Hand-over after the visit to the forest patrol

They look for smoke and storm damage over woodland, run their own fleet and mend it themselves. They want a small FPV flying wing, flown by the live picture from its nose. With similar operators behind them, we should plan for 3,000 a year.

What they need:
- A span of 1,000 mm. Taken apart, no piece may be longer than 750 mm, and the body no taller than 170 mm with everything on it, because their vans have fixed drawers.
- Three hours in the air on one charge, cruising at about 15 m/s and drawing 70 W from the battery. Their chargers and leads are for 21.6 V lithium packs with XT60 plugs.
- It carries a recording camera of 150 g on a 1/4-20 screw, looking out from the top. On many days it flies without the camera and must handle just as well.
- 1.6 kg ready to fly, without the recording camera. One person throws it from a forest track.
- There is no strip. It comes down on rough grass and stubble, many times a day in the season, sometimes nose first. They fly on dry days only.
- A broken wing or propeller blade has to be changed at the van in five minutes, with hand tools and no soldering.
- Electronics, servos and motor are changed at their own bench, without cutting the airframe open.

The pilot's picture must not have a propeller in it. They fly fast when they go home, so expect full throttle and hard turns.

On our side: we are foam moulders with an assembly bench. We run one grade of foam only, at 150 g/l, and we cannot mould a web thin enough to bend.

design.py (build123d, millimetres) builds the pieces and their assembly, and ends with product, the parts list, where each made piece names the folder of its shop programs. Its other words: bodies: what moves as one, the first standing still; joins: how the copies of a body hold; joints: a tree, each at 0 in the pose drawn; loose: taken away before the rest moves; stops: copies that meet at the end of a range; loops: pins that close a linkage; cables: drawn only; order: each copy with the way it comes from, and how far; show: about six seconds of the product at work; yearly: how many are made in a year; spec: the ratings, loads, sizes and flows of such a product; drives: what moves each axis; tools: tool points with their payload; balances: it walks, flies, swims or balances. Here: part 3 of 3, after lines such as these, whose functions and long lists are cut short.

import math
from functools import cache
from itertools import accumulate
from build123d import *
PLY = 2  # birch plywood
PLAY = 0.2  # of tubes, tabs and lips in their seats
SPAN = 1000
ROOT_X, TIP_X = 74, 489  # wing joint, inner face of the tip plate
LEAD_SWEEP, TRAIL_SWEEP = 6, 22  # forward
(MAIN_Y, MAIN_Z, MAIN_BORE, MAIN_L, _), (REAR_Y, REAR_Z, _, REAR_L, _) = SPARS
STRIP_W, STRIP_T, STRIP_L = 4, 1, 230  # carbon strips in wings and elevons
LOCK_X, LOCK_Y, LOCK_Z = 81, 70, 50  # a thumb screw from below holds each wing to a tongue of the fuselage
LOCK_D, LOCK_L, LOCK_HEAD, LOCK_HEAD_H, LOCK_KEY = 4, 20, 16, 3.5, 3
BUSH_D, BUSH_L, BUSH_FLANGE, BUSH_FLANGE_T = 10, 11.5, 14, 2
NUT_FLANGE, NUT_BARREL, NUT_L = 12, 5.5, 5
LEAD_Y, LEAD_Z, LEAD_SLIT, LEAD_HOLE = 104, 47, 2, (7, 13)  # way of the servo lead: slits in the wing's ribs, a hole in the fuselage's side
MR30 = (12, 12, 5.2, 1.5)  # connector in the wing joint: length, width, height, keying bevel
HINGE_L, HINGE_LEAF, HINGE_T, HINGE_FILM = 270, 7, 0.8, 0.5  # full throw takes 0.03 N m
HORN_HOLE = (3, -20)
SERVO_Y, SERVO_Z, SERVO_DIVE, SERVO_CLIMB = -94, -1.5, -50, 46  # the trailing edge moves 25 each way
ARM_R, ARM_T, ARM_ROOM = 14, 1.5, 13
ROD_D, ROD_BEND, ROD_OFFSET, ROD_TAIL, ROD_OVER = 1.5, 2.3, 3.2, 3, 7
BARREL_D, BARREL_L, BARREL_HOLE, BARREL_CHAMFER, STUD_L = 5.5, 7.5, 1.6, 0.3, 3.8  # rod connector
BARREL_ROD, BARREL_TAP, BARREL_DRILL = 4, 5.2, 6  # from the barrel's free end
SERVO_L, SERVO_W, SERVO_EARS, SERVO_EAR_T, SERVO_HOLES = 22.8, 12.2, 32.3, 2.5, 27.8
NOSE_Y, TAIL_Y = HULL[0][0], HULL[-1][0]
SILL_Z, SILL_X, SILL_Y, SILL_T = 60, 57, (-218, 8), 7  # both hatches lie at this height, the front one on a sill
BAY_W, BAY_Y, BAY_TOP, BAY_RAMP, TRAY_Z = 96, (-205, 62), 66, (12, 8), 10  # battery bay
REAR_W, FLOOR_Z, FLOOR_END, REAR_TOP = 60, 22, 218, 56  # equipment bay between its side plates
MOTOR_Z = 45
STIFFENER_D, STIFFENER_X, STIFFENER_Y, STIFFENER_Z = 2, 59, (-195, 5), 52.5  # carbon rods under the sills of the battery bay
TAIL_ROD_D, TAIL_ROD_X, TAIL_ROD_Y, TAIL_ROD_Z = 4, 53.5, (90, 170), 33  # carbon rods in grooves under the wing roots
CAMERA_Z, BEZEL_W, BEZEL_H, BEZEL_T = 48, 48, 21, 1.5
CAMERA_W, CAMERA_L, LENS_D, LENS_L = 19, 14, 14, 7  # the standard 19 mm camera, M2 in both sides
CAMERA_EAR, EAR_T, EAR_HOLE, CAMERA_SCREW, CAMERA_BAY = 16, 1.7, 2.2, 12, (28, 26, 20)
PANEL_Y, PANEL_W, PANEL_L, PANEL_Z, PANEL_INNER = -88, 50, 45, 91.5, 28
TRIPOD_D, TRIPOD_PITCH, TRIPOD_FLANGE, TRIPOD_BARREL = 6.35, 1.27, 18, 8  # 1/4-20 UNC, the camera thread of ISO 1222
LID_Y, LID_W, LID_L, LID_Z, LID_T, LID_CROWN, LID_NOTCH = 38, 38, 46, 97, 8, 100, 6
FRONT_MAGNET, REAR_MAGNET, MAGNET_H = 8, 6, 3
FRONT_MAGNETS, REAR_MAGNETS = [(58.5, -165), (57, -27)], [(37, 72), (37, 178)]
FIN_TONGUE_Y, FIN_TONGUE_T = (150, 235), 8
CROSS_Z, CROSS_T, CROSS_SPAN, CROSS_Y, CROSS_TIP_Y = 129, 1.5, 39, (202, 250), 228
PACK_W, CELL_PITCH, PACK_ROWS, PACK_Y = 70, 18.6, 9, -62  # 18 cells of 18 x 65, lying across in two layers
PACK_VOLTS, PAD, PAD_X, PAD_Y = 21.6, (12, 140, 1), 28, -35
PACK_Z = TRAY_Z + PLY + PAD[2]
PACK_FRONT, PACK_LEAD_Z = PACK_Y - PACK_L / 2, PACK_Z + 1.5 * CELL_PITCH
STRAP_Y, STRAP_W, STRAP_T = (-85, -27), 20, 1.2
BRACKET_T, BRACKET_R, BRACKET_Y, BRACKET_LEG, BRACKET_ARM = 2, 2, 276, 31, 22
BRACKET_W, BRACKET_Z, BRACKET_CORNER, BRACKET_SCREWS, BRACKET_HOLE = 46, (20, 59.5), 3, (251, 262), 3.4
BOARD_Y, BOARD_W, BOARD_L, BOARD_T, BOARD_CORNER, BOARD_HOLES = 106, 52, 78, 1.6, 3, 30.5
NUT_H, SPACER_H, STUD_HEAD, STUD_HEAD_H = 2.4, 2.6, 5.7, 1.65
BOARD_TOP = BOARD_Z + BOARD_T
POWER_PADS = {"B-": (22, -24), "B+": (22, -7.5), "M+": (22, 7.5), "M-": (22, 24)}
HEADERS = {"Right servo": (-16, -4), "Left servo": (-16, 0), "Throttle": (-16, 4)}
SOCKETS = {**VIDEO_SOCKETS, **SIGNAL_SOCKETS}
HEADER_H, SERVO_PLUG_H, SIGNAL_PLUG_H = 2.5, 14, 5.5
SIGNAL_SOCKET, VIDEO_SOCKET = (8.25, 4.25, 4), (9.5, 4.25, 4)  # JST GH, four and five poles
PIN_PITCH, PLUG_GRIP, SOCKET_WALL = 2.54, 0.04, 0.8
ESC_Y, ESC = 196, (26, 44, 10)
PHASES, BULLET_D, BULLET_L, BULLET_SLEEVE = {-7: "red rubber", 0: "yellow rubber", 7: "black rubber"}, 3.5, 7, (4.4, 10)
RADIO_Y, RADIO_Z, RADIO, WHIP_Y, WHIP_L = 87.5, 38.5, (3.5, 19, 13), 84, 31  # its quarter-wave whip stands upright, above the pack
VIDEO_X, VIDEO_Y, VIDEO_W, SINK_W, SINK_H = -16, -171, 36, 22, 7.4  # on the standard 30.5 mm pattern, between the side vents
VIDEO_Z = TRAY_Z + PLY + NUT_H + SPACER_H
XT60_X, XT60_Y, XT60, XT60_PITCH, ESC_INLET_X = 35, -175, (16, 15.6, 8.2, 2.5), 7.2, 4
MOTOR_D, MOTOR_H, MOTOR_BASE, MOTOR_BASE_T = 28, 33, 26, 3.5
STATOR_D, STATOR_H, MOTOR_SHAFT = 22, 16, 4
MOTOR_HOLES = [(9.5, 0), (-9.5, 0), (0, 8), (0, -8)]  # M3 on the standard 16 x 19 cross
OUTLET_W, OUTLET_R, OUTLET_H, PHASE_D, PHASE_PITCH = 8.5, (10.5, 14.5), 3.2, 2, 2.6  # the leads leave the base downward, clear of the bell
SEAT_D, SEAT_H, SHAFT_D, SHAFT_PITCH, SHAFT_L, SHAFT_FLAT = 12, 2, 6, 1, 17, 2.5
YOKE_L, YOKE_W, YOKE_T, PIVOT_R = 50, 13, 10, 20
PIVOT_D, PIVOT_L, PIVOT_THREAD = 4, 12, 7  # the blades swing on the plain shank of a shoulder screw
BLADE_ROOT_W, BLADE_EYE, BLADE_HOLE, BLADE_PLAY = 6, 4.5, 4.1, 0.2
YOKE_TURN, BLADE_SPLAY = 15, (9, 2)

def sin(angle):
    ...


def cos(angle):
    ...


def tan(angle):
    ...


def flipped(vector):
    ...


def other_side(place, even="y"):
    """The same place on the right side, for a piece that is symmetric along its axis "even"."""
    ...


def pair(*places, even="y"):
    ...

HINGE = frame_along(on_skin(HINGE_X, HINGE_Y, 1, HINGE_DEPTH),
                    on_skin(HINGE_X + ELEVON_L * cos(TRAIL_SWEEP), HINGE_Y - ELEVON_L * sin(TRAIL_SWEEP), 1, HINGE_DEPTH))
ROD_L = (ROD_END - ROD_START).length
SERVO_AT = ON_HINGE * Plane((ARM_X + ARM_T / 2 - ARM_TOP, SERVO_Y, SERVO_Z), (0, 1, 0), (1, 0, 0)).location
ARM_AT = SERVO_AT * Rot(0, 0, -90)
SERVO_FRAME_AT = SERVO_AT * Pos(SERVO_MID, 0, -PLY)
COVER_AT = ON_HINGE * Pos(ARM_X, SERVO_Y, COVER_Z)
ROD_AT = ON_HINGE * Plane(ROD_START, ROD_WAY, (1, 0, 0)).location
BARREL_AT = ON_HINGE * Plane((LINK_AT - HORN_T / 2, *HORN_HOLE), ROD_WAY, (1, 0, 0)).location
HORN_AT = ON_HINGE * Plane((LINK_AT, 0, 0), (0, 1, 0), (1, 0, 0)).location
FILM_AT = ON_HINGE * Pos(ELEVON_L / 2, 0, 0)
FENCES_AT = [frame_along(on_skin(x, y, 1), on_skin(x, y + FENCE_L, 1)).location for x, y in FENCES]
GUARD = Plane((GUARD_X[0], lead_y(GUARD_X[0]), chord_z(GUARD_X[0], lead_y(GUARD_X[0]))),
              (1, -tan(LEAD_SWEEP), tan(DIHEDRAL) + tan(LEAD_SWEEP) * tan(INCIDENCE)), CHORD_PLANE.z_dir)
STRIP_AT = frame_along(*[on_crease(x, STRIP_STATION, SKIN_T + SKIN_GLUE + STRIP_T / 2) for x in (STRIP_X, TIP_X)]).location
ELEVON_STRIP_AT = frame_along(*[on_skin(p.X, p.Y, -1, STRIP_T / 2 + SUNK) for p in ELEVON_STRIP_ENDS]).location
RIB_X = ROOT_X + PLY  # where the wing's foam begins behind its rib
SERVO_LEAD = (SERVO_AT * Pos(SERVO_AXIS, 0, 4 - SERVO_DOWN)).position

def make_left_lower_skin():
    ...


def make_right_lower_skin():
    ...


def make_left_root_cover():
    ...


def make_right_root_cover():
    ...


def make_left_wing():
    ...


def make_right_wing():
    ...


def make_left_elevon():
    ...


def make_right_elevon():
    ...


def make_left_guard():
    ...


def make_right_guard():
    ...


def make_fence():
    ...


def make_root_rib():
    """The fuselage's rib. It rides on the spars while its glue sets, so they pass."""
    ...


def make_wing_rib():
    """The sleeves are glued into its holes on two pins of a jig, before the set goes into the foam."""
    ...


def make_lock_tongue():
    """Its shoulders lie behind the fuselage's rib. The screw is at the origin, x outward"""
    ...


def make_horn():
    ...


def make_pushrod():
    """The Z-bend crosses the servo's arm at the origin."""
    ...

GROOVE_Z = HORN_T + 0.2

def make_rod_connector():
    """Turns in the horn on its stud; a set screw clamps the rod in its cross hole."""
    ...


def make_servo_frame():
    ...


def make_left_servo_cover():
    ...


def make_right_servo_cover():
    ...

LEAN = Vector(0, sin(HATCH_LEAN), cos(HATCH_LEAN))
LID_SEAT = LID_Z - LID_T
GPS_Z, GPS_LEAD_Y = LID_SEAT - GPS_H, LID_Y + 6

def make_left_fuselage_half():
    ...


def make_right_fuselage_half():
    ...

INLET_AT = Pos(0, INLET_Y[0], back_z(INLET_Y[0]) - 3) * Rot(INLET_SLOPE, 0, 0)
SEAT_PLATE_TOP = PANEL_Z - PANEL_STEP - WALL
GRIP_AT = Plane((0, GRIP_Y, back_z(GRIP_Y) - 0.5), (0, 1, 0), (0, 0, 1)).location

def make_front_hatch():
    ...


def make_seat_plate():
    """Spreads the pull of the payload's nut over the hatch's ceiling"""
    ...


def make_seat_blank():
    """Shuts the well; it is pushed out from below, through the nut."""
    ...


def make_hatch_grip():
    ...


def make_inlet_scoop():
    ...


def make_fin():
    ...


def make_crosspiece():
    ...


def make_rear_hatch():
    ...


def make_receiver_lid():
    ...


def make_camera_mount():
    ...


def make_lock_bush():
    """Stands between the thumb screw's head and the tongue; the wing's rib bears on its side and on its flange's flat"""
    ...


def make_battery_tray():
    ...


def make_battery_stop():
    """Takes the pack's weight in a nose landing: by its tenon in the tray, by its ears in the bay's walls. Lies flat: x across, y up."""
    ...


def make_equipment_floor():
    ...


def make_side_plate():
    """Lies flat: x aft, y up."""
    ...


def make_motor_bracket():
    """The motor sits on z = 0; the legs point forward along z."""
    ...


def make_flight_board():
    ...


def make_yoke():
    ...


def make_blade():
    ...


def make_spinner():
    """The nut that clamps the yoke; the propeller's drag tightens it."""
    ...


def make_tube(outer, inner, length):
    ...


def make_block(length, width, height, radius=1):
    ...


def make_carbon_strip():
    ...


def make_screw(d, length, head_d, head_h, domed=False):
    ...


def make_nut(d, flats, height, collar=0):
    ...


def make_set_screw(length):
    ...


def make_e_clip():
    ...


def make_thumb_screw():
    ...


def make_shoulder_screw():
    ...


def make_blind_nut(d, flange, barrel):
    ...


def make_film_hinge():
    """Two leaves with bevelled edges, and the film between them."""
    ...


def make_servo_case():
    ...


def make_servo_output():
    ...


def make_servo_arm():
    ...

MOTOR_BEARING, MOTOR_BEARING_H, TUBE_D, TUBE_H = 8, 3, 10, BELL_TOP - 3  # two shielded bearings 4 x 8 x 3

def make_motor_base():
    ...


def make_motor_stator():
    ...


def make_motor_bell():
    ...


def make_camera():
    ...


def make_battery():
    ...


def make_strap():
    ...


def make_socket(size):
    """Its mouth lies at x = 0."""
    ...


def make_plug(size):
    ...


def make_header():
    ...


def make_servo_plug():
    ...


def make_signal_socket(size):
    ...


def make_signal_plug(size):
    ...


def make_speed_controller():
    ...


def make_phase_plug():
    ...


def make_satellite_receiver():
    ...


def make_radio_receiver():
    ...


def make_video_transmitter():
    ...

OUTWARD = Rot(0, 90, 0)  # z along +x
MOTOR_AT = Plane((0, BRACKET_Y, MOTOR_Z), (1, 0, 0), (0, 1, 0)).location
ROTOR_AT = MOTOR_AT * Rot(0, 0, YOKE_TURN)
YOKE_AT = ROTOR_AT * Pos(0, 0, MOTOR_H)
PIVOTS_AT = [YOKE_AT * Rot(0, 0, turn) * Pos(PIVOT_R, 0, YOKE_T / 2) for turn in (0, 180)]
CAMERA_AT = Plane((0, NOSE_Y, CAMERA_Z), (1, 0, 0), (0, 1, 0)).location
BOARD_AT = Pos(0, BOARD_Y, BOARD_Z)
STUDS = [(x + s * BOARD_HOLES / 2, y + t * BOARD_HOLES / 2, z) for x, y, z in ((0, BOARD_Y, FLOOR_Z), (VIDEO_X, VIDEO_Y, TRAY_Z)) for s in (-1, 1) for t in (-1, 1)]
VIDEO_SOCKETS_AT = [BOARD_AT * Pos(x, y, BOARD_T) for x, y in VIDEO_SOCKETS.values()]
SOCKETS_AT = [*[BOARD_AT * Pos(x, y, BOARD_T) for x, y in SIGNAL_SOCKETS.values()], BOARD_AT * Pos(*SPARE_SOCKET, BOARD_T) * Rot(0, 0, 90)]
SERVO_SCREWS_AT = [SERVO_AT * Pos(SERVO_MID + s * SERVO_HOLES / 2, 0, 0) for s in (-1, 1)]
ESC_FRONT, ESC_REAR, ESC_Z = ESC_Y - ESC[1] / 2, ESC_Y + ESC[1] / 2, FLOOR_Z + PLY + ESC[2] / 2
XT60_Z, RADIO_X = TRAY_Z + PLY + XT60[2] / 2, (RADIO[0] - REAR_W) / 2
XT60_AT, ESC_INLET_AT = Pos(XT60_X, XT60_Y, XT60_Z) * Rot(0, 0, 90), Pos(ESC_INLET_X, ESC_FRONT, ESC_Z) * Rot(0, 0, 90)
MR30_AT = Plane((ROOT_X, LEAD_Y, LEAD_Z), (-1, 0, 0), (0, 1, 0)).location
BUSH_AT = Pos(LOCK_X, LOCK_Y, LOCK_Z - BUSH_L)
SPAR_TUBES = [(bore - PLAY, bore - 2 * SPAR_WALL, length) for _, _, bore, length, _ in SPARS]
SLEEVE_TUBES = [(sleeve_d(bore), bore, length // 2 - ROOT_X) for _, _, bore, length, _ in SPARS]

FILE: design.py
if __name__ == "__main__":
    fence, root_rib, wing_rib, blade = make_fence(), make_root_rib(), make_wing_rib(), make_blade()
    horn, pushrod, connector, servo_frame = make_horn(), make_pushrod(), make_rod_connector(), make_servo_frame()
    side_plate, lock_bush, lock_tongue = make_side_plate(), make_lock_bush(), make_lock_tongue()
    main_sleeve, rear_sleeve, strip = make_tube(*SLEEVE_TUBES[0]), make_tube(*SLEEVE_TUBES[1]), make_carbon_strip()
    stiffener, tail_rod = make_tube(STIFFENER_D, 0, STIFFENER_Y[1] - STIFFENER_Y[0]), make_tube(TAIL_ROD_D, 0, TAIL_ROD_Y[1] - TAIL_ROD_Y[0])
    front_magnet, rear_magnet = make_tube(FRONT_MAGNET, 0, MAGNET_H), make_tube(REAR_MAGNET, 0, MAGNET_H)
    servo_case, servo_output, servo_arm, film_hinge = make_servo_case(), make_servo_output(), make_servo_arm(), make_film_hinge()
    lock_nut, stud_nut, small_nut = make_nut(3, 5.5, NUT_H, 1.6), make_nut(3, 5.5, NUT_H), make_nut(2, 4, 1.6)
    set_screw, e_clip, thumb_screw, blind_nut = make_set_screw(3), make_e_clip(), make_thumb_screw(), make_blind_nut(LOCK_D, NUT_FLANGE, NUT_BARREL)
    motor_screw, bracket_screw, board_screw = make_screw(3, 5, 5.5, 3), *[make_screw(3, length, STUD_HEAD, STUD_HEAD_H, True) for length in (10, 14)]
    pivot_screw, servo_screw, camera_screw = make_shoulder_screw(), make_screw(2, 8, 4, 1.6, True), make_screw(2, 5, 4, 1.6, True)
    spacer, bearing, strap = make_tube(6, 3.2, SPACER_H), make_tube(MOTOR_BEARING, MOTOR_SHAFT + 0.04, MOTOR_BEARING_H), make_strap()
    header, servo_plug, signal_socket, signal_plug = make_header(), make_servo_plug(), make_signal_socket(SIGNAL_SOCKET), make_signal_plug(SIGNAL_SOCKET)
    video_socket, video_plug = make_signal_socket(VIDEO_SOCKET), make_signal_plug(VIDEO_SOCKET)
    pad, phase_plug, power_plug, wing_socket, wing_plug = make_block(*PAD, 0.2), make_phase_plug(), make_plug(XT60), make_socket(MR30), make_plug(MR30)
    assembly = Compound(children=[
        Pos() * make_left_fuselage_half(),  # Left fuselage half-1
        Pos() * make_right_fuselage_half(),  # Right fuselage half-1
        Pos() * make_front_hatch(),  # Front hatch-1
        Pos() * make_rear_hatch(),  # Rear hatch-1
        Pos() * make_fin(),  # Fin-1
        Pos(0, CROSS_Y[0], CROSS_Z) * make_crosspiece(),  # Fin crosspiece-1
        Pos(0, LID_Y, LID_SEAT) * make_receiver_lid(),  # Receiver lid-1
        GRIP_AT * make_hatch_grip(),  # Hatch grip-1
        INLET_AT * make_inlet_scoop(),  # Inlet scoop-1
        Pos(0, PANEL_Y, SEAT_PLATE_TOP) * make_seat_blank(),  # Seat blank-1
        Pos(0, PANEL_Y, SEAT_PLATE_TOP - PLY) * make_seat_plate(),  # Seat plate-1
        Pos(0, PANEL_Y, SEAT_PLATE_TOP - PLY) * Rot(180, 0, 0) * make_blind_nut(TRIPOD_D, TRIPOD_FLANGE, TRIPOD_BARREL),  # Payload nut-1
        *[Pos(s * x, y, z) * front_magnet for z in (SILL_Z - MAGNET_H, SILL_Z) for x, y in FRONT_MAGNETS for s in (1, -1)],  # Front magnet
        *[Pos(s * x, y, z) * rear_magnet for z in (SILL_Z - MAGNET_H, SILL_Z) for x, y in REAR_MAGNETS for s in (1, -1)],  # Rear magnet
        *[place * stiffener for place in pair(Pos(STIFFENER_X, STIFFENER_Y[0], STIFFENER_Z) * Rot(-90, 0, 0))],  # Nose stiffener
        *[place * tail_rod for place in pair(Pos(TAIL_ROD_X, TAIL_ROD_Y[0], TAIL_ROD_Z) * Rot(-90, 0, 0))],  # Tail stiffener
        Pos() * make_left_wing(),  # Left wing-1
        Pos() * make_right_wing(),  # Right wing-1
        Pos() * make_left_lower_skin(),  # Left lower skin-1
        Pos() * make_right_lower_skin(),  # Right lower skin-1
        Pos() * make_left_elevon(),  # Left elevon-1
        Pos() * make_right_elevon(),  # Right elevon-1
        GUARD.location * make_left_guard(),  # Left edge guard-1
        other_side(GUARD.location, "x") * make_right_guard(),  # Right edge guard-1
        Pos() * make_left_root_cover(),  # Left root cover-1
        Pos() * make_right_root_cover(),  # Right root cover-1
        *[place * fence for place in pair(*FENCES_AT)],  # Fence
        *[Plane.YZ.offset(x).location * root_rib for x in (ROOT_X - PLY, -ROOT_X)],  # Root rib
        *[Plane.YZ.offset(x).location * wing_rib for x in (ROOT_X, -RIB_X)],  # Wing rib
        Pos(-MAIN_L / 2, MAIN_Y, MAIN_Z) * OUTWARD * make_tube(*SPAR_TUBES[0]),  # Main spar-1
        Pos(-REAR_L / 2, REAR_Y, REAR_Z) * OUTWARD * make_tube(*SPAR_TUBES[1]),  # Rear spar-1
        *[place * main_sleeve for place in pair(Pos(ROOT_X, MAIN_Y, MAIN_Z) * OUTWARD)],  # Main sleeve
        *[place * rear_sleeve for place in pair(Pos(ROOT_X, REAR_Y, REAR_Z) * OUTWARD)],  # Rear sleeve

        *[place * strip for place in pair(STRIP_AT, ELEVON_STRIP_AT)],  # Carbon strip
        *[place * lock_tongue for place in pair(Pos(LOCK_X, LOCK_Y, LOCK_Z))],  # Lock tongue
        *[place * blind_nut for place in pair(Pos(LOCK_X, LOCK_Y, LOCK_Z + PLY))],  # Blind nut
        *[place * lock_bush for place in pair(BUSH_AT)],  # Lock bush
        *[place * thumb_screw for place in pair(BUSH_AT * Pos(0, 0, -BUSH_FLANGE_T) * Rot(180, 0, 0))],  # Thumb screw
        *[place * wing_socket for place in pair(MR30_AT, even="z")],  # Wing socket
        *[place * wing_plug for place in pair(MR30_AT, even="z")],  # Wing plug
        *[place * film_hinge for place in pair(FILM_AT)],  # Film hinge
        *[place * horn for place in pair(HORN_AT, even="z")],  # Horn
        *[place * servo_frame for place in pair(SERVO_FRAME_AT, even="x")],  # Servo frame
        *[place * servo_case for place in pair(SERVO_AT)],  # Servo case
        *[place * servo_output for place in pair(SERVO_AT)],  # Servo output
        *[place * servo_arm for place in pair(ARM_AT)],  # Servo arm
        *[place * Pos(0, 0, SERVO_EAR_T) * servo_screw for place in pair(*SERVO_SCREWS_AT)],  # Servo screw
        *[place * Pos(0, 0, -PLY) * Rot(180, 0, 90) * small_nut for place in pair(*SERVO_SCREWS_AT)],  # Servo nut
        *[place * pushrod for place in pair(ROD_AT)],  # Pushrod
        *[place * connector for place in pair(BARREL_AT)],  # Rod connector
        *[place * Pos(0, 0, BARREL_ROD - BARREL_L - ROD_D / 2 - 3) * Rot(180, 0, 0) * set_screw for place in pair(BARREL_AT)],  # Set screw
        *[place * Pos(0, 0, GROOVE_Z) * e_clip for place in pair(BARREL_AT)],  # Clip
        COVER_AT * make_left_servo_cover(),  # Left servo cover-1
        other_side(COVER_AT, "x") * make_right_servo_cover(),  # Right servo cover-1
        Pos(0, 0, TRAY_Z) * make_battery_tray(),  # Battery tray-1
        Plane.XZ.offset(-PACK_FRONT).location * make_battery_stop(),  # Battery stop-1
        Pos(0, 0, FLOOR_Z) * make_equipment_floor(),  # Equipment floor-1
        *[Plane.YZ.offset(x).location * side_plate for x in (REAR_W / 2, -REAR_W / 2 - PLY)],  # Side plate
        Plane((0, BRACKET_Y, MOTOR_Z), (1, 0, 0), (0, -1, 0)).location * make_motor_bracket(),  # Motor bracket-1
        *[place * bracket_screw for place in pair(*[Pos(REAR_W / 2 + PLY, y, MOTOR_Z) * OUTWARD for y in BRACKET_SCREWS])],  # Bracket screw
        *[place * lock_nut for place in pair(*[Pos(REAR_W / 2 - BRACKET_T, y, MOTOR_Z) * Rot(0, -90, 0) for y in BRACKET_SCREWS])],  # Lock nut
        MOTOR_AT * make_motor_base(),  # Motor base-1
        MOTOR_AT * make_motor_stator(),  # Motor stator-1
        *[MOTOR_AT * Pos(0, 0, z) * bearing for z in (0, TUBE_H - MOTOR_BEARING_H)],  # Motor bearing
        ROTOR_AT * make_motor_bell(),  # Motor bell-1
        *[MOTOR_AT * Pos(x, y, -BRACKET_T) * Rot(180, 0, 0) * motor_screw for x, y in MOTOR_HOLES],  # Motor screw
        YOKE_AT * make_yoke(),  # Yoke-1
        YOKE_AT * Pos(0, SHAFT_FLAT + 4, YOKE_T / 2) * Rot(-90, 0, 0) * make_set_screw(4),  # Yoke set screw-1
        YOKE_AT * Pos(0, 0, YOKE_T) * make_spinner(),  # Spinner-1
        *[place * Rot(0, splay - 90, 0) * blade for place, splay in zip(PIVOTS_AT, BLADE_SPLAY)],  # Blade
        *[place * Pos(0, -YOKE_W / 2, 0) * Rot(90, 0, 0) * pivot_screw for place in PIVOTS_AT],  # Pivot screw
        *[place * Pos(0, YOKE_W / 2, 0) * Rot(-90, 0, 0) * lock_nut for place in PIVOTS_AT],  # Lock nut
        BOARD_AT * make_flight_board(),  # Flight board-1
        *[Pos(x, y, z) * Rot(180, 0, 0) * board_screw for x, y, z in STUDS],  # Board screw
        *[Pos(x, y, z + PLY) * stud_nut for x, y, z in STUDS],  # Floor nut
        *[Pos(x, y, z + PLY + NUT_H) * spacer for x, y, z in STUDS],  # Board spacer
        *[Pos(x, y, z + BOARD_TOP - FLOOR_Z) * lock_nut for x, y, z in STUDS],  # Lock nut
        *[BOARD_AT * Pos(x, y, BOARD_T) * header for x, y in HEADERS.values()],  # Servo header
        *[BOARD_AT * Pos(x, y, BOARD_T + HEADER_H) * servo_plug for x, y in HEADERS.values()],  # Servo plug
        *[place * signal_socket for place in SOCKETS_AT],  # Signal socket
        *[place * Pos(0, 0, 1) * signal_plug for place in SOCKETS_AT[:-1]],  # Signal plug
        *[place * video_socket for place in VIDEO_SOCKETS_AT],  # Video socket
        *[place * Pos(0, 0, 1) * video_plug for place in VIDEO_SOCKETS_AT],  # Video plug
        Pos(0, ESC_Y, FLOOR_Z + PLY) * make_speed_controller(),  # Speed controller-1
        *[Pos(x, ESC_REAR, ESC_Z) * Rot(-90, 0, 0) * phase_plug for x in PHASES],  # Phase plug
        Pos(RADIO_X, RADIO_Y, RADIO_Z) * make_radio_receiver(),  # Radio receiver-1
        Pos(VIDEO_X, VIDEO_Y, VIDEO_Z) * make_video_transmitter(),  # Video transmitter-1
        Pos(0, LID_Y, GPS_Z) * make_satellite_receiver(),  # Satellite receiver-1
        CAMERA_AT * make_camera_mount(),  # Camera mount-1
        CAMERA_AT * make_camera(),  # Camera-1
        *[CAMERA_AT * Pos(s * (CAMERA_W / 2 + EAR_T - 0.2), 0, CAMERA_SCREW) * Rot(0, 90 * s, 0) * camera_screw for s in (1, -1)],  # Camera screw
        *[Pos(s * PAD_X, PAD_Y, TRAY_Z + PLY) * pad for s in (1, -1)],  # Battery pad
        Pos(0, PACK_Y, PACK_Z) * make_battery(),  # Battery-1
        *[Pos(0, y, TRAY_Z) * strap for y in STRAP_Y],  # Battery strap
        XT60_AT * make_socket(XT60),  # Power socket-1
        *[place * power_plug for place in (XT60_AT, ESC_INLET_AT)],  # Power plug
    ])


# ---------------------------------------------------------------- the product

def names(piece, *numbers):
    return [f"{piece}-{k}" for k in numbers]


def made(piece, material, finish, **more):
    return {piece: {"folder": piece.lower().replace(" ", "_"), "material": material, "finish": finish, **more}}


def foam(piece):
    return made(piece, "foam", "white plastic")  # expanded polypropylene of 150 g/l


def bought(name, material, finish, grams, **more):
    return {"bought": name, "material": material, "finish": finish, "grams": grams, **more}


def carbon(name, area, length):
    return bought(f"carbon fibre {name} x {length}", "carbon fibre", "#202022 plastic", round(area * length * 1.55e-3, 1))


def carbon_tube(outer, inner, length):
    return carbon(f"tube {outer} x {inner}", math.pi / 4 * (outer ** 2 - inner ** 2), length)


def thread(male, d, pitch, start, end):
    return {"male": male, "d": d, "pitch": pitch, "from": list(start), "to": list(end)}


def cable(d, finish, *corners):
    """A lead in the airframe, round its corners on bends of over three diameters."""
    points = [Vector(p) for p in corners]
    ways = [(b - a).normalized() for a, b in zip(points, points[1:])]
    through = [(points[0], ways[0])]
    for point, before, after in zip(points[1:], ways, ways[1:]):
        back = 3.1 * d * tan(before.get_angle(after) / 2)
        through += [(point - before * back, before), (point + after * back, after)]
    through.append((points[-1], ways[-1]))
    return {"d": d, "finish": finish, "through": [["frame", [round(v, 2) for v in p], [round(v, 3) for v in way]] for p, way in through]}


def into(spot, height, top):
    """The last two corners of a lead that comes down onto the flight board."""
    x, y = spot[0], BOARD_Y + spot[1]
    return (x, y, height), (x, y, top)


def elevon_angle(servo):
    """What the linkage makes of a servo angle."""
    pin = Vector(SERVO_Y + ARM_R * sin(servo), SERVO_Z - ARM_R * cos(servo))
    horn = Vector(*HORN_HOLE)
    spread = math.acos((pin.length ** 2 + horn.length ** 2 - ROD_L ** 2) / (2 * pin.length * horn.length))
    return math.degrees(math.atan2(pin.Y, pin.X) + spread - math.atan2(horn.Y, horn.X))


SERVO = "wing servo 23 x 12, 13 g, metal gears, 5 V 1 A, 0.25 N m, travel 120 degrees, with arm and lead"
MOTOR = "brushless outrunner motor 2216, 550 KV, 25.2 V 15 A, shaft M6"
FOLDED = -math.degrees(BLADE_PLAY / (YOKE_T / 2))
OPEN = 45 + math.degrees(math.asin((BLADE_EYE + BLADE_PLAY) / (BLADE_EYE * math.sqrt(2))))
SIDES = [("left", "Left", 1, lambda v: Vector(v)), ("right", "Right", 2, lambda v: flipped(Vector(v)))]
SERVO_PLUG_Z, SIGNAL_PLUG_Z = BOARD_TOP + HEADER_H + SERVO_PLUG_H, BOARD_TOP + 1 + SIGNAL_PLUG_H
POWER_D, PHASE_Z = 3.2, MOTOR_Z - OUTLET_R[1] - 3.2 * PHASE_D
POLES = {-XT60_PITCH / 2: "red rubber", XT60_PITCH / 2: "black rubber"}
CORE_D, CORE_PITCH, CORES = 1.1, 1.15, {1: "orange plastic", 0: "red plastic", -1: "brown plastic"}
UP, DOWN, AFT, FORWARD = [0, 0, 1], [0, 0, -1], [0, 1, 0], [0, -1, 0]


def put(copies, way=None, travel=60, **more):
    copies = [copies] if isinstance(copies, str) else copies
    return {"put": copies, **({"from": list(way), "travel": travel} if way is not None else {}), **more}


def wing_steps(side, Side, k, turn):
    out, along, up, aft = turn((1, 0, 0)), turn(HINGE.x_dir), turn(HINGE.z_dir), turn(HINGE.y_dir)
    two, rod = (2 * k - 1, 2 * k), turn(Plane(ROD_AT).x_dir)
    return [
        {"group": f"{side} root", "steps": [
            put(f"Root rib-{k}"), put([f"Lock tongue-{k}", f"Wing socket-{k}"], -out, 30), put(f"Blind nut-{k}", UP, 25)]},
        {"group": f"{side} sleeves", "steps": [put(f"Wing rib-{k}"), put([f"Main sleeve-{k}", f"Rear sleeve-{k}"], out, 20)]},
        {"group": f"{side} elevon", "steps": [put(f"{Side} elevon-1"), put(f"Carbon strip-{2 * k}", -up, 20), put(f"Film hinge-{k}", -aft, 20)]},
        {"group": f"{side} linkage", "steps": [
            put(f"Servo frame-{k}"), put([f"Servo case-{k}", f"Servo output-{k}", f"Servo arm-{k}"], along, 30),
            put(names("Servo screw", *two), along, 25), put(names("Servo nut", *two), -along, 25),
            put(f"Pushrod-{k}", in_place="threaded"), put(f"Rod connector-{k}", rod, 20), put(f"Horn-{k}", along, 20), put(f"Clip-{k}", -rod, 12)]},
        {"group": f"{side} wing", "steps": [
            put(f"{Side} wing-1"), put(f"@{side} sleeves", DOWN, 45),
            put([f"Carbon strip-{2 * k - 1}", f"Lock bush-{k}"], DOWN, 30), put(f"Wing plug-{k}", path=[list(out * 8), [0, 0, -30]]),
            put(f"{Side} lower skin-1", DOWN, 30), put(f"{Side} root cover-1", UP, 20),
            *[put(f"Fence-{n}", turn(Plane(place).z_dir), 20) for n, place in zip(two, FENCES_AT)], put(f"{Side} edge guard-1", -turn(GUARD.y_dir), 50),
            put(f"@{side} elevon", aft, 80), put(f"@{side} linkage", -up, 40), put(f"Set screw-{k}", -along, 15),
            put(f"{Side} servo cover-1", -up, 30)]}]


def wing_joins(side, Side, k, _):
    wing, skin, elevon, half = f"{Side} wing-1", f"{Side} lower skin-1", f"{Side} elevon-1", f"{Side} fuselage half-1"

    def glued(base, *pieces):
        return [[f"{piece}-{k}", base, "glue"] for piece in pieces]

    taped = [*[(f"{Side} {cover}-1", wing) for cover in ("root cover", "edge guard", "servo cover")], ("Camera mount-1", half)]
    return [*glued(wing, "Wing rib", "Main sleeve", "Rear sleeve", "Lock bush", "Film hinge"),
            *[[copy, wing, "glue"] for copy in (skin, f"Carbon strip-{2 * k - 1}", *names("Fence", 2 * k - 1, 2 * k))], [f"Carbon strip-{2 * k - 1}", skin, "glue"],
            *glued(f"Wing rib-{k}", "Main sleeve", "Rear sleeve", "Wing plug"),
            *glued(elevon, "Horn", "Film hinge"), [f"Carbon strip-{2 * k}", elevon, "glue"],
            *glued(half, "Root rib", "Side plate", "Nose stiffener", "Tail stiffener"),
            *[[copy, half, "glue"] for copy in ("Battery tray-1", *names("Front magnet", k, k + 2), *names("Rear magnet", k, k + 2))],
            *glued(f"Root rib-{k}", "Lock tongue", "Wing socket"), *glued(f"Lock tongue-{k}", "Blind nut"), *glued("Equipment floor-1", "Side plate"),
            [f"Servo frame-{k}", wing, "press"], [f"Wing plug-{k}", f"Wing socket-{k}", "press"],
            ["Receiver lid-1", half, "rests"], ["Battery stop-1", half, "rests"],  # both are squeezed a little by the foam, and a hand lifts them
            *[[copy, base, "glue"] for copy, base in taped]]  # double-sided tape, which peels off for a repair


def hinge(name, on, moves, at, axis, **more):
    return {"name": name, "type": "hinge", "on": on, "moves": moves, "at": list(at), "axis": list(axis), **more}


def wing_joints(side, Side, k, turn):
    axis = turn(HINGE.x_dir) * (1 if k == 1 else -1)  # a positive angle lifts the trailing edge
    return [hinge(f"{side} servo", "frame", f"{side} servo arm", turn(SERVO_AT.position), axis, range=[SERVO_DIVE, SERVO_CLIMB]),
            hinge(f"{side} pushrod", f"{side} servo arm", f"{side} pushrod", turn(ROD_AT.position), axis),
            hinge(f"{side} elevon", "frame", f"{side} elevon", turn(FILM_AT.position), axis, flexes=f"Film hinge-{k}",
                  range=[math.floor(elevon_angle(SERVO_DIVE)), math.ceil(elevon_angle(SERVO_CLIMB))])]


def servo_lead(turn, header, rise_x):
    """Signal, plus and minus: through the wing to its plug; from the socket through the side plate, and over into the board's plug."""
    start = [SERVO_LEAD, SERVO_LEAD + HINGE.y_dir * ((LEAD_Y - SERVO_LEAD.Y) / cos(TRAIL_SWEEP)), Vector(SERVO_LEAD.X - 20, LEAD_Y, LEAD_Z)]
    (x, y), side, cores = HEADERS[header], turn((1, 0, 0)).X, []
    for k, colour in CORES.items():
        lift, rise, pin = side * k * CORE_PITCH, rise_x + k * CORE_PITCH, (x - k * PIN_PITCH, y)
        plug, socket = [[turn((end + way * run, LEAD_Y, LEAD_Z + spread * lift)) for run, spread in ((0, 3), (2, 3), (7, 1))[:3 if k else 1]]
                        for end, way in ((ROOT_X + MR30[0] / 2, 1), (ROOT_X - MR30[0], -1))]
        cores += [cable(CORE_D, colour, *[turn(p + Vector(0, 0, lift)) for p in start], *reversed(plug)),
                  cable(CORE_D, colour, *socket, (rise, LEAD_Y, LEAD_Z + lift), (rise, BOARD_Y + y, 55 + lift), *into(pin, 55 + lift, SERVO_PLUG_Z))]
    return cores


def flying(left, right, turns, seconds):
    return {"move": {"left servo": left, "right servo": right, "propeller": 360 * turns}, "seconds": seconds, "steady": True}


product = {
    "name": "FPV flying wing, 1000 mm, forward-swept",
    "yearly": 3000,
    "pieces": {
        **foam("Left fuselage half"), **foam("Right fuselage half"),
        **foam("Left wing"), **foam("Right wing"),
        **foam("Left elevon"), **foam("Right elevon"),
        **foam("Front hatch"), **foam("Rear hatch"), **foam("Fin"), **foam("Receiver lid"),
        **foam("Left lower skin"), **foam("Right lower skin"), **foam("Seat blank"),
        **made("Left edge guard", "ASA", "black plastic"), **made("Right edge guard", "ASA", "black plastic"),
        **made("Left servo cover", "PC", "black plastic"), **made("Right servo cover", "PC", "black plastic"),
        **made("Left root cover", "ASA", "#303036 plastic"), **made("Right root cover", "ASA", "#303036 plastic"),
        **made("Inlet scoop", "ASA", "#3a3438 plastic"), **made("Camera mount", "ASA", "#55555a plastic"),
        **made("Fence", "ASA", "black plastic"), **made("Hatch grip", "ASA", "black plastic"), **made("Fin crosspiece", "ASA", "black plastic"),
        **made("Horn", "PA6", "black plastic"), **made("Lock bush", "PA6", "black plastic"), **made("Blade", "PA6-GF30", "#35282a plastic"),
        **made("Root rib", "plywood", "plywood"), **made("Battery tray", "plywood", "plywood"), **made("Equipment floor", "plywood", "plywood"),
        **made("Side plate", "plywood", "plywood"), **made("Servo frame", "plywood", "plywood"), **made("Wing rib", "plywood", "plywood"),
        **made("Lock tongue", "plywood", "plywood"), **made("Battery stop", "plywood", "plywood"), **made("Seat plate", "plywood", "plywood"),
        **made("Motor bracket", "aluminium 5052-H32", "black anodised"),
        **made("Yoke", "aluminium 6061-T6", "black anodised"), **made("Spinner", "aluminium 6061-T6", "black anodised"),
        **made("Rod connector", "brass C360", "brass"), **made("Pushrod", "stainless spring steel 301", "stainless steel"),
        **made("Flight board", "FR4", "blue plastic"),
        "Main spar": carbon_tube(*SPAR_TUBES[0]), "Rear spar": carbon_tube(*SPAR_TUBES[1]),
        "Main sleeve": carbon_tube(*SLEEVE_TUBES[0]), "Rear sleeve": carbon_tube(*SLEEVE_TUBES[1]),
        "Carbon strip": carbon(f"strip {STRIP_W} x {STRIP_T}", STRIP_W * STRIP_T, STRIP_L),
        "Nose stiffener": carbon(f"rod {STIFFENER_D}", math.pi / 4 * STIFFENER_D ** 2, STIFFENER_Y[1] - STIFFENER_Y[0]),
        "Tail stiffener": carbon(f"rod {TAIL_ROD_D}", math.pi / 4 * TAIL_ROD_D ** 2, TAIL_ROD_Y[1] - TAIL_ROD_Y[0]),
        "Front magnet": {"bought": "MAGNET 8x3"}, "Rear magnet": {"bought": "MAGNET 6x3"}, "Clip": {"bought": "DIN6799 1.5"},
        "Lock nut": {"bought": "ISO10511 M3"},
        "Pivot screw": bought("socket shoulder screw, shoulder 4 x 12, thread M3 x 7", "alloy steel 42CrMo4", "blackened steel", 2.3,
                              threads=[thread(True, 3, 0.5, (0, 0, -PIVOT_L), (0, 0, -PIVOT_L - PIVOT_THREAD))]),
        "Bracket screw": {"bought": "ISO7380 M3x10"}, "Board screw": {"bought": "ISO7380 M3x14"}, "Servo screw": {"bought": "ISO7045 M2x8"},
        "Motor screw": {"bought": "ISO4762 M3x5"}, "Floor nut": {"bought": "ISO4032 M3"},  # with medium thread locker
        "Set screw": {"bought": "ISO4026 M3x3"}, "Yoke set screw": {"bought": "ISO4026 M3x4"},  # with medium thread locker
        "Camera screw": {"bought": "ISO7045 M2x5"}, "Servo nut": {"bought": "ISO4032 M2"},  # locked with lacquer, which plastics bear
        "Thumb screw": bought("knurled thumb screw M4 x 20, low, head 16 x 3.5 with hexagon socket, aluminium", "aluminium 6061-T6", "black anodised", 2.4,
                              threads=[thread(True, LOCK_D, 0.7, (0, 0, 0), (0, 0, -LOCK_L))]),
        "Blind nut": bought("flanged blind nut M4 x 7", "mild steel S235", "zinc steel", 1.2,
                            threads=[thread(False, LOCK_D, 0.7, (0, 0, PLAY - PLY), (0, 0, NUT_L))]),
        "Payload nut": bought("flanged blind nut 1/4-20 x 7", "mild steel S235", "zinc steel", 2.6,
                              threads=[thread(False, TRIPOD_D, TRIPOD_PITCH, (0, 0, PLAY - PLY), (0, 0, NUT_L))]),
        "Board spacer": bought("damping washer M3, bore 3.2, outside 6, 3 high, silicone", "silicone", "blue rubber", 0.1),  # drawn squeezed by 13 %
        "Film hinge": bought(f"co-extruded continuous hinge, rigid leaves {HINGE_LEAF} x {HINGE_T}, polyurethane web, {HINGE_L} long", "PVC and TPU", "white plastic", 4.3,
                             flexible=True),
        "Servo case": bought(SERVO, "pa6, glass-filled", "black plastic", 12.7), "Servo output": bought(SERVO, "brass", "brass", 0.7),
        "Servo arm": bought(SERVO, "pom", "black plastic", 0.4),
        "Motor base": bought(MOTOR, "aluminium 7075", "black anodised", 8, threads=[thread(False, 3, 0.5, (x, y, 0), (x, y, MOTOR_BASE_T)) for x, y in MOTOR_HOLES]),
        "Motor stator": bought(MOTOR, "copper on silicon steel", "copper", 32), "Motor bearing": bought(MOTOR, "bearing steel 100Cr6", "steel", 0.6),
        "Motor bell": bought(MOTOR, "aluminium and steel", "black anodised", 31,
                             threads=[thread(True, SHAFT_D, SHAFT_PITCH, (0, 0, MOTOR_H + YOKE_T - 1.5), (0, 0, MOTOR_H + SHAFT_L))]),
        "Speed controller": bought("brushless speed controller 40 A, 25.2 V, with brake, XT60 inlet and 3.5 mm sockets", "FR4 and aluminium", "#b02020 plastic", 37),
        "Phase plug": bought("bullet plug 3.5 mm, 40 A, sleeved", "gilt brass", "brass", 0.6),
        "Radio receiver": bought("radio receiver 2.4 GHz, 5 V 0.1 A, with whip aerial", "FR4", "black plastic", 3),
        "Video transmitter": bought("video transmitter 5.8 GHz, 36 x 36, 9 V 0.5 A, with heat sink and upright aerial", "FR4 and aluminium", "grey anodised", 22),
        "Satellite receiver": bought("satellite receiver 25 x 25, 5 V 0.05 A", "FR4 and ceramic", "#c8a878 plastic", 12),
        "Camera": bought("FPV camera 19 x 19, 9 V 0.1 A", "ABS and glass", "black plastic", 8,
                         threads=[thread(False, 2, 0.4, (s * CAMERA_W / 2, 0, CAMERA_SCREW), (s * (CAMERA_W / 2 - 4), 0, CAMERA_SCREW)) for s in (-1, 1)]),
        "Battery": bought("lithium-ion battery pack 6S3P 18650, 21.6 V 10.5 Ah 30 A, with protection board and thermistor",
                          "steel cells in a PVC sleeve", "#2858b0 plastic", 870),
        "Battery strap": bought("hook-and-loop strap 20 x 300", "fabric", "black fabric", 4),
        "Battery pad": bought("non-slip pad 12 x 140 x 1, self-adhesive, silicone", "silicone", "black rubber", 1.9),
        "Power socket": bought("XT60 socket, 60 A", "PA6 and brass", "yellow plastic", 3.5),
        "Power plug": bought("XT60 plug, 60 A", "PA6 and brass", "yellow plastic", 3.5),
        "Wing socket": bought("MR30 socket, 3 poles, 15 A", "PA6 and brass", "yellow plastic", 1.1),
        "Wing plug": bought("MR30 plug, 3 poles, 15 A", "PA6 and brass", "yellow plastic", 1.1),
        "Servo header": bought("servo pin row, 3 poles, 2.54 mm pitch, 3 A", "PA6 and brass", "black plastic", 0.2),
        "Servo plug": bought("servo plug, 3 poles, 2.54 mm pitch, 3 A", "PA6 and brass", "black plastic", 0.4),
        "Signal socket": bought("JST GH socket BM04B, 4 poles", "PA6 and brass", "white plastic", 0.2),
        "Signal plug": bought("JST GH plug GHR-04V, 4 poles", "PA6 and brass", "white plastic", 0.1),
        "Video socket": bought("JST GH socket BM05B, 5 poles", "PA6 and brass", "white plastic", 0.2),
        "Video plug": bought("JST GH plug GHR-05V, 5 poles", "PA6 and brass", "white plastic", 0.1),
    },
    "bodies": {
        "frame": [],
        **{f"{side} servo arm": [f"Servo output-{k}", f"Servo arm-{k}"] for side, _, k, _ in SIDES},
        **{f"{side} pushrod": [f"Pushrod-{k}", f"Rod connector-{k}", f"Set screw-{k}", f"Clip-{k}"] for side, _, k, _ in SIDES},
        **{f"{side} elevon": [f"{Side} elevon-1", f"Horn-{k}", f"Carbon strip-{2 * k}"] for side, Side, k, _ in SIDES},
        "rotor": ["Motor bell-1", "Yoke-1", "Yoke set screw-1", "Spinner-1", *names("Pivot screw", 1, 2), *names("Lock nut", 5, 6)],
        "blade 1": ["Blade-1"], "blade 2": ["Blade-2"],
        "front hatch": ["Front hatch-1", "Hatch grip-1", "Inlet scoop-1", "Seat plate-1", "Payload nut-1", "Seat blank-1", *names("Front magnet", 5, 6, 7, 8)],
        "rear hatch": ["Rear hatch-1", "Fin-1", "Fin crosspiece-1", *names("Rear magnet", 5, 6, 7, 8)],
    },
    "joins": [  # foam is glued with a contact cement for polypropylene, plywood and metal with epoxy
        ["Left fuselage half-1", "Right fuselage half-1", "glue"], *[join for side in SIDES for join in wing_joins(*side)],
        *[[copy, "Front hatch-1", "glue"] for copy in ("Hatch grip-1", "Inlet scoop-1", "Seat plate-1", *names("Front magnet", 5, 6, 7, 8))],
        ["Payload nut-1", "Seat plate-1", "glue"], ["Seat blank-1", "Front hatch-1", "press"],
        *[[copy, "Rear hatch-1", "glue"] for copy in ("Fin-1", *names("Rear magnet", 5, 6, 7, 8))], ["Fin crosspiece-1", "Fin-1", "glue"],
        *[[copy, base, "glue"] for copy, base in (("Speed controller-1", "Equipment floor-1"), ("Radio receiver-1", "Side plate-2"),
                                                  ("Power socket-1", "Battery tray-1"), ("Satellite receiver-1", "Receiver lid-1"))],  # double-sided tape, which peels off
        *[[f"Battery pad-{k}", "Battery tray-1", "glue"] for k in (1, 2)],
        ["Power plug-1", "Power socket-1", "press"], *[[plug, "Speed controller-1", "press"] for plug in ("Power plug-2", *names("Phase plug", 1, 2, 3))],
        *[[f"Servo header-{k}", "Flight board-1", "solder"] for k in (1, 2, 3)], *[[f"Servo plug-{k}", f"Servo header-{k}", "press"] for k in (1, 2, 3)],
        *[[socket, "Flight board-1", "solder"] for socket in (*names("Signal socket", 1, 2, 3), *names("Video socket", 1, 2))],
        *[[f"{kind} plug-{k}", f"{kind} socket-{k}", "press"] for kind in ("Signal", "Video") for k in (1, 2)],  # their own latches lock them
        *[[strap, copy, "tie"] for strap in names("Battery strap", 1, 2) for copy in ("Battery-1", "Battery tray-1")],  # hook and loop shuts the straps
    ],
    "joints": [
        *[joint for side in SIDES for joint in wing_joints(*side)],
        hinge("propeller", "frame", "rotor", MOTOR_AT.position, AFT),
        *[hinge(f"blade {k}", "rotor", f"blade {k}", place.position, Plane(place).y_dir, range=[round(FOLDED - splay, 1), round(OPEN - splay, 1)], holds_by="load")
          for k, place, splay in zip((1, 2), PIVOTS_AT, BLADE_SPLAY)],
        *[{"name": hatch, "type": "slide", "on": "frame", "moves": hatch, "at": [0, y, SILL_Z], "axis": list(way), "range": [0, 60], "loose": True}
          for hatch, y, way in (("front hatch", PANEL_Y, LEAN), ("rear hatch", FIN_TONGUE_Y[0], UP))],  # four pairs of magnets hold each shut
    ],
    "loops": [{"between": [f"{side} pushrod", f"{side} elevon"], "at": list(turn(BARREL_AT.position)), "axis": list(turn(HINGE.x_dir))}
              for side, _, _, turn in SIDES],
    "stops": [{"joint": f"blade {k}", "at": round(end - splay, 1), "between": [f"Blade-{k}", "Yoke-1"]}
              for k, splay in zip((1, 2), BLADE_SPLAY) for end in (FOLDED, OPEN)],
    "drives": [
        *[{"joint": f"{side} servo", "by": [f"Servo case-{k}", f"Servo output-{k}"], "rated": 0.08, "peak": 0.25, "speed": 430} for side, _, k, _ in SIDES],
        {"joint": "propeller", "by": ["Motor stator-1", "Motor bell-1"], "rated": 0.15, "peak": 0.24, "speed": 72000},
    ],
    "tools": [{"on": "Front hatch-1", "at": [0, PANEL_Y, PANEL_Z], "payload_kg": 0.15}],  # a recording camera
    "balances": True,
    # Rails:
    #   21.6 V (25.2 V full), 30 A from the battery, by the XT60 plug (the isolator) and 14 AWG leads to pads B+ and B- of the flight board;
    #     through its shunt to pads M+ and M-, and by a second XT60 to the 40 A speed controller. Both pairs of leads are soldered to the board on the bench.
    #     Three plugged phase leads feed the motor, which the propeller loads to 14 A, 0.24 N m and 11,600 rpm on a full pack.
    #   5 V, 3 A from the board's first converter: both servos (1 A each at stall, headers 1 and 2, by the MR30 connectors in the wing joints),
    #     radio and satellite receivers (signal sockets 2 and 1), and a spare serial port (signal socket 3).
    #   9 V, 1 A from the second converter: camera and video transmitter (video sockets 1 and 2), which the board keeps at 25 mW until it is armed.
    #   3.3 V, 0.2 A from the 5 V rail or from USB: controller, gyro and barometer on the board.
    # The throttle lead (header 3) arms, drives and brakes the motor. There is no stop button: the arming switch or a lost signal cuts the throttle.
    "cables": [
        *[cable(POWER_D, colour, (u, PACK_FRONT, PACK_LEAD_Z), (u, PACK_FRONT - 17 + u, PACK_LEAD_Z), (XT60_X + u, PACK_FRONT - 17 + u, 45),
                (XT60_X + u, XT60_Y - 18.5, 45), (XT60_X + u, XT60_Y - 18.5, XT60_Z), (XT60_X + u, XT60_Y - XT60[0] / 2, XT60_Z)) for u, colour in POLES.items()],
        *[cable(POWER_D, colour, (XT60_X + u, XT60_Y + XT60[0], XT60_Z), (XT60_X + u, XT60_Y + XT60[0] + 5, XT60_Z), (x, PACK_FRONT, XT60_Z), (x, rise, XT60_Z),
                (39.5, rise + 40, z), (39.5, BAY_Y[1], z), *over, *into(POWER_PADS[pad], z, BOARD_TOP))
          for (u, colour), x, rise, z, pad, over in zip(POLES.items(), (39, 43), (-90, -60), (45.5, 41), ("B+", "B-"), ([(22, 82, 45.5)], []))],
        *[cable(POWER_D, colour, (ESC_INLET_X + u, ESC_FRONT - XT60[0] / 2, ESC_Z), (ESC_INLET_X + u, 160, ESC_Z), *over, *into(POWER_PADS[pad], over[-1][2], BOARD_TOP))
          for (u, colour), pad, over in zip(POLES.items(), ("M+", "M-"), ([(8, 142, 45.5), (22, 128, 45.5)], [(22, 146, 41)]))],
        *[cable(PHASE_D, colour, (x, ESC_REAR + BULLET_SLEEVE[1], ESC_Z), (x, ESC_REAR + BULLET_SLEEVE[1] + 6, ESC_Z), (k * PHASE_PITCH, BRACKET_Y - 20, PHASE_Z),
                (k * PHASE_PITCH, BRACKET_Y + OUTLET_H / 2, PHASE_Z), (k * PHASE_PITCH, BRACKET_Y + OUTLET_H / 2, MOTOR_Z - OUTLET_R[1]))
          for k, (x, colour) in enumerate(PHASES.items(), -1)],
        *servo_lead(SIDES[0][3], "Left servo", 8), *servo_lead(SIDES[1][3], "Right servo", -27),
        *[cable(CORE_D, CORES[k], (-7 - k, ESC_FRONT, ESC_Z), (-7 - k, ESC_FRONT - 8, ESC_Z), (-10 - k, 145, 47), (-13 - k, 121, 47),
                (x := HEADERS["Throttle"][0] - k * PIN_PITCH, 117, 55), *into((x, HEADERS["Throttle"][1]), 55, SERVO_PLUG_Z)) for k in (-1, 1)],
        cable(2, "yellow plastic", (0, NOSE_Y + CAMERA_SCREW + CAMERA_L / 2, CAMERA_Z), (0, BAY_Y[0] + 8, CAMERA_Z), (-39, BAY_Y[0] + 8, 40), (-39, -145, XT60_Z),
              (-39, -60, XT60_Z), (-38.5, -20, 44), (-38.5, BAY_Y[1], 44), *into(SOCKETS["Camera"], 44, SIGNAL_PLUG_Z)),
        cable(2, "grey plastic", (VIDEO_X - VIDEO_W / 2, VIDEO_Y, VIDEO_Z + 2.5), (-42.5, VIDEO_Y, VIDEO_Z + 2.5), (-42.5, -70, VIDEO_Z + 2.5), (-42.5, -30, 47.5),
              (-38.5, 0, 47.5), (-38.5, BAY_Y[1], 47.5), *into(SOCKETS["Video"], 47.5, SIGNAL_PLUG_Z)),
        cable(2, "grey plastic", (0, GPS_LEAD_Y, GPS_Z), (0, GPS_LEAD_Y, 62), (0, 54, 62), (0, 76, 43.5), (-4, 118, 43.5),
              (-7, BOARD_Y + SOCKETS["Satellite"][1], 43.5), *into(SOCKETS["Satellite"], 43.5, SIGNAL_PLUG_Z)),
        cable(2, "grey plastic", (RADIO_X, RADIO_Y + RADIO[1] / 2, RADIO_Z), (RADIO_X, 112, RADIO_Z), (RADIO_X, 126, 44),
              *into(SOCKETS["Radio"], 44, SIGNAL_PLUG_Z)),
    ],
    "order": [
        {"group": "motor", "steps": [
            put("Motor bracket-1"), put(["Motor base-1", "Motor stator-1", *names("Motor bearing", 1, 2), "Motor bell-1"], AFT, 30),
            put(names("Motor screw", 1, 2, 3, 4), FORWARD, 45)]},
        {"group": "flight board", "steps": [put("Flight board-1"), put([*names("Servo header", 1, 2, 3), *names("Signal socket", 1, 2, 3), *names("Video socket", 1, 2)], UP, 20)]},

        {"group": "inner frame", "steps": [
            put("Equipment floor-1"), put("Side plate-1", (1, 0, 0), 20), put("Side plate-2", (-1, 0, 0), 20), put("@motor", AFT, 60),
            put(names("Bracket screw", 1, 2), (1, 0, 0), 20), put(names("Bracket screw", 3, 4), (-1, 0, 0), 20),
            put(names("Lock nut", 1, 2), path=[[-10, 0, 0], [0, 0, 40]]), put(names("Lock nut", 3, 4), path=[[10, 0, 0], [0, 0, 40]]),
            put(names("Board screw", 1, 2, 3, 4), DOWN, 20), put(names("Floor nut", 1, 2, 3, 4), UP, 50), put(names("Board spacer", 1, 2, 3, 4), UP, 50),
            put("Radio receiver-1", path=[[5, 0, 0], [0, 0, 40]])]},
        {"group": "tray", "steps": [
            put("Battery tray-1"), put(names("Board screw", 5, 6, 7, 8), DOWN, 20), put(names("Floor nut", 5, 6, 7, 8), UP, 20),
            put([*names("Board spacer", 5, 6, 7, 8), *names("Battery pad", 1, 2)], UP, 20)]},
        {"group": "camera", "steps": [put("Camera mount-1"), put("Camera-1", AFT, 30), put("Camera screw-1", (1, 0, 0), 25), put("Camera screw-2", (-1, 0, 0), 25)]},
        {"group": "lid", "steps": [put("Receiver lid-1"), put("Satellite receiver-1", DOWN, 20)]},
        {"group": "left half", "steps": [put("Left fuselage half-1"), put("Nose stiffener-1", (-1, 0, 0), 90), put("Tail stiffener-1", (1, 0, 0), 40)]},
        {"group": "seat", "steps": [put("Seat plate-1"), put("Payload nut-1", DOWN, 15)]},
        {"group": "front hatch", "steps": [
            put("Front hatch-1"), put("Inlet scoop-1", DOWN, 50), put("@seat", DOWN, 40), put(["Hatch grip-1", "Seat blank-1"], UP, 30),
            put(names("Front magnet", 5, 6, 7, 8), DOWN, 20)]},
        {"group": "rear hatch", "steps": [
            put("Rear hatch-1"), put("Fin-1", UP, 50), put("Fin crosspiece-1", (1, 0, 0), 70), put(names("Rear magnet", 5, 6, 7, 8), DOWN, 20)]},
        {"group": "propeller", "steps": [
            put("Yoke-1"), put(names("Blade", 1, 2), AFT, 30),
            *[put(f"Pivot screw-{k}", -Plane(place).y_dir, 30) for k, place in zip((1, 2), PIVOTS_AT)],
            *[put(f"Lock nut-{k}", Plane(place).y_dir, 20) for k, place in zip((5, 6), PIVOTS_AT)]]},
        *[group for side in SIDES for group in wing_steps(*side)],
        put("Right fuselage half-1"), put("Nose stiffener-2", (1, 0, 0), 90), put("Tail stiffener-2", (-1, 0, 0), 40),
        put("@tray", (1, 0, 0), 70), put("@inner frame", (1, 0, 0), 70), put("@left half", (1, 0, 0), 70),
        put([*names("Front magnet", 1, 2, 3, 4), *names("Rear magnet", 1, 2, 3, 4)], UP, 50),
        put("@flight board", UP, 70), put("Video transmitter-1", UP, 100), put(names("Lock nut", *range(7, 15)), UP, 100), put("Speed controller-1", UP, 70),
        put(names("Phase plug", 1, 2, 3), path=[[0, 9, 0], [0, 0, 60]]), put("Power plug-2", path=[[0, -9, 0], [0, 0, 60]]), put("Power socket-1", UP, 100),
        put("@camera", FORWARD, 40), put("@lid", UP, 40), put([*names("Signal plug", 1, 2), *names("Video plug", 1, 2)], UP, 70),
        put(["Main spar-1", "Rear spar-1"], (1, 0, 0), 400), put("@left root", (1, 0, 0), 260), put("@right root", (-1, 0, 0), 260), put(names("Servo plug", 1, 2, 3), UP, 70),
        put("@left wing", (1, 0, 0), 260), put("@right wing", (-1, 0, 0), 260), put(names("Thumb screw", 1, 2), DOWN, 45),
        put("Battery-1", path=[[0, 0, 14], [0, -32, 0], [0, 0, 100]]), put("Battery stop-1", UP, 100),
        put(names("Battery strap", 1, 2), in_place="threaded"),
        put("Power plug-1", path=[[0, -9, 0], [0, 0, 100]]), put("@front hatch", LEAN, 60), put("@rear hatch", UP, 50),
        put("@propeller", AFT, 40), put("Spinner-1", AFT, 120), put("Yoke set screw-1", Plane(YOKE_AT).y_dir, 25),
    ],
    "show": [
        {"move": {"blade 1": 90 - BLADE_SPLAY[0], "blade 2": 90 - BLADE_SPLAY[1], "propeller": 360}, "seconds": 1},  # spin throws the blades open
        flying(SERVO_CLIMB, SERVO_CLIMB, 3, 0.8), flying(SERVO_DIVE, SERVO_DIVE, 6, 1),  # climb and dive
        flying(SERVO_CLIMB, SERVO_DIVE, 9, 1), flying(SERVO_DIVE, SERVO_CLIMB, 12, 1),  # roll both ways
        flying(0, 0, 13, 0.6), {"move": {"blade 1": 0, "blade 2": 0}, "seconds": 0.6},  # braked, the blades fold for the landing
    ],
    "spec": {"grams": 1600, "size": [SPAN, None, 153], "volts": PACK_VOLTS, "watts": 70, "run_hours": 3, "mates": [["Payload nut-1", "1/4-20"]]},
}
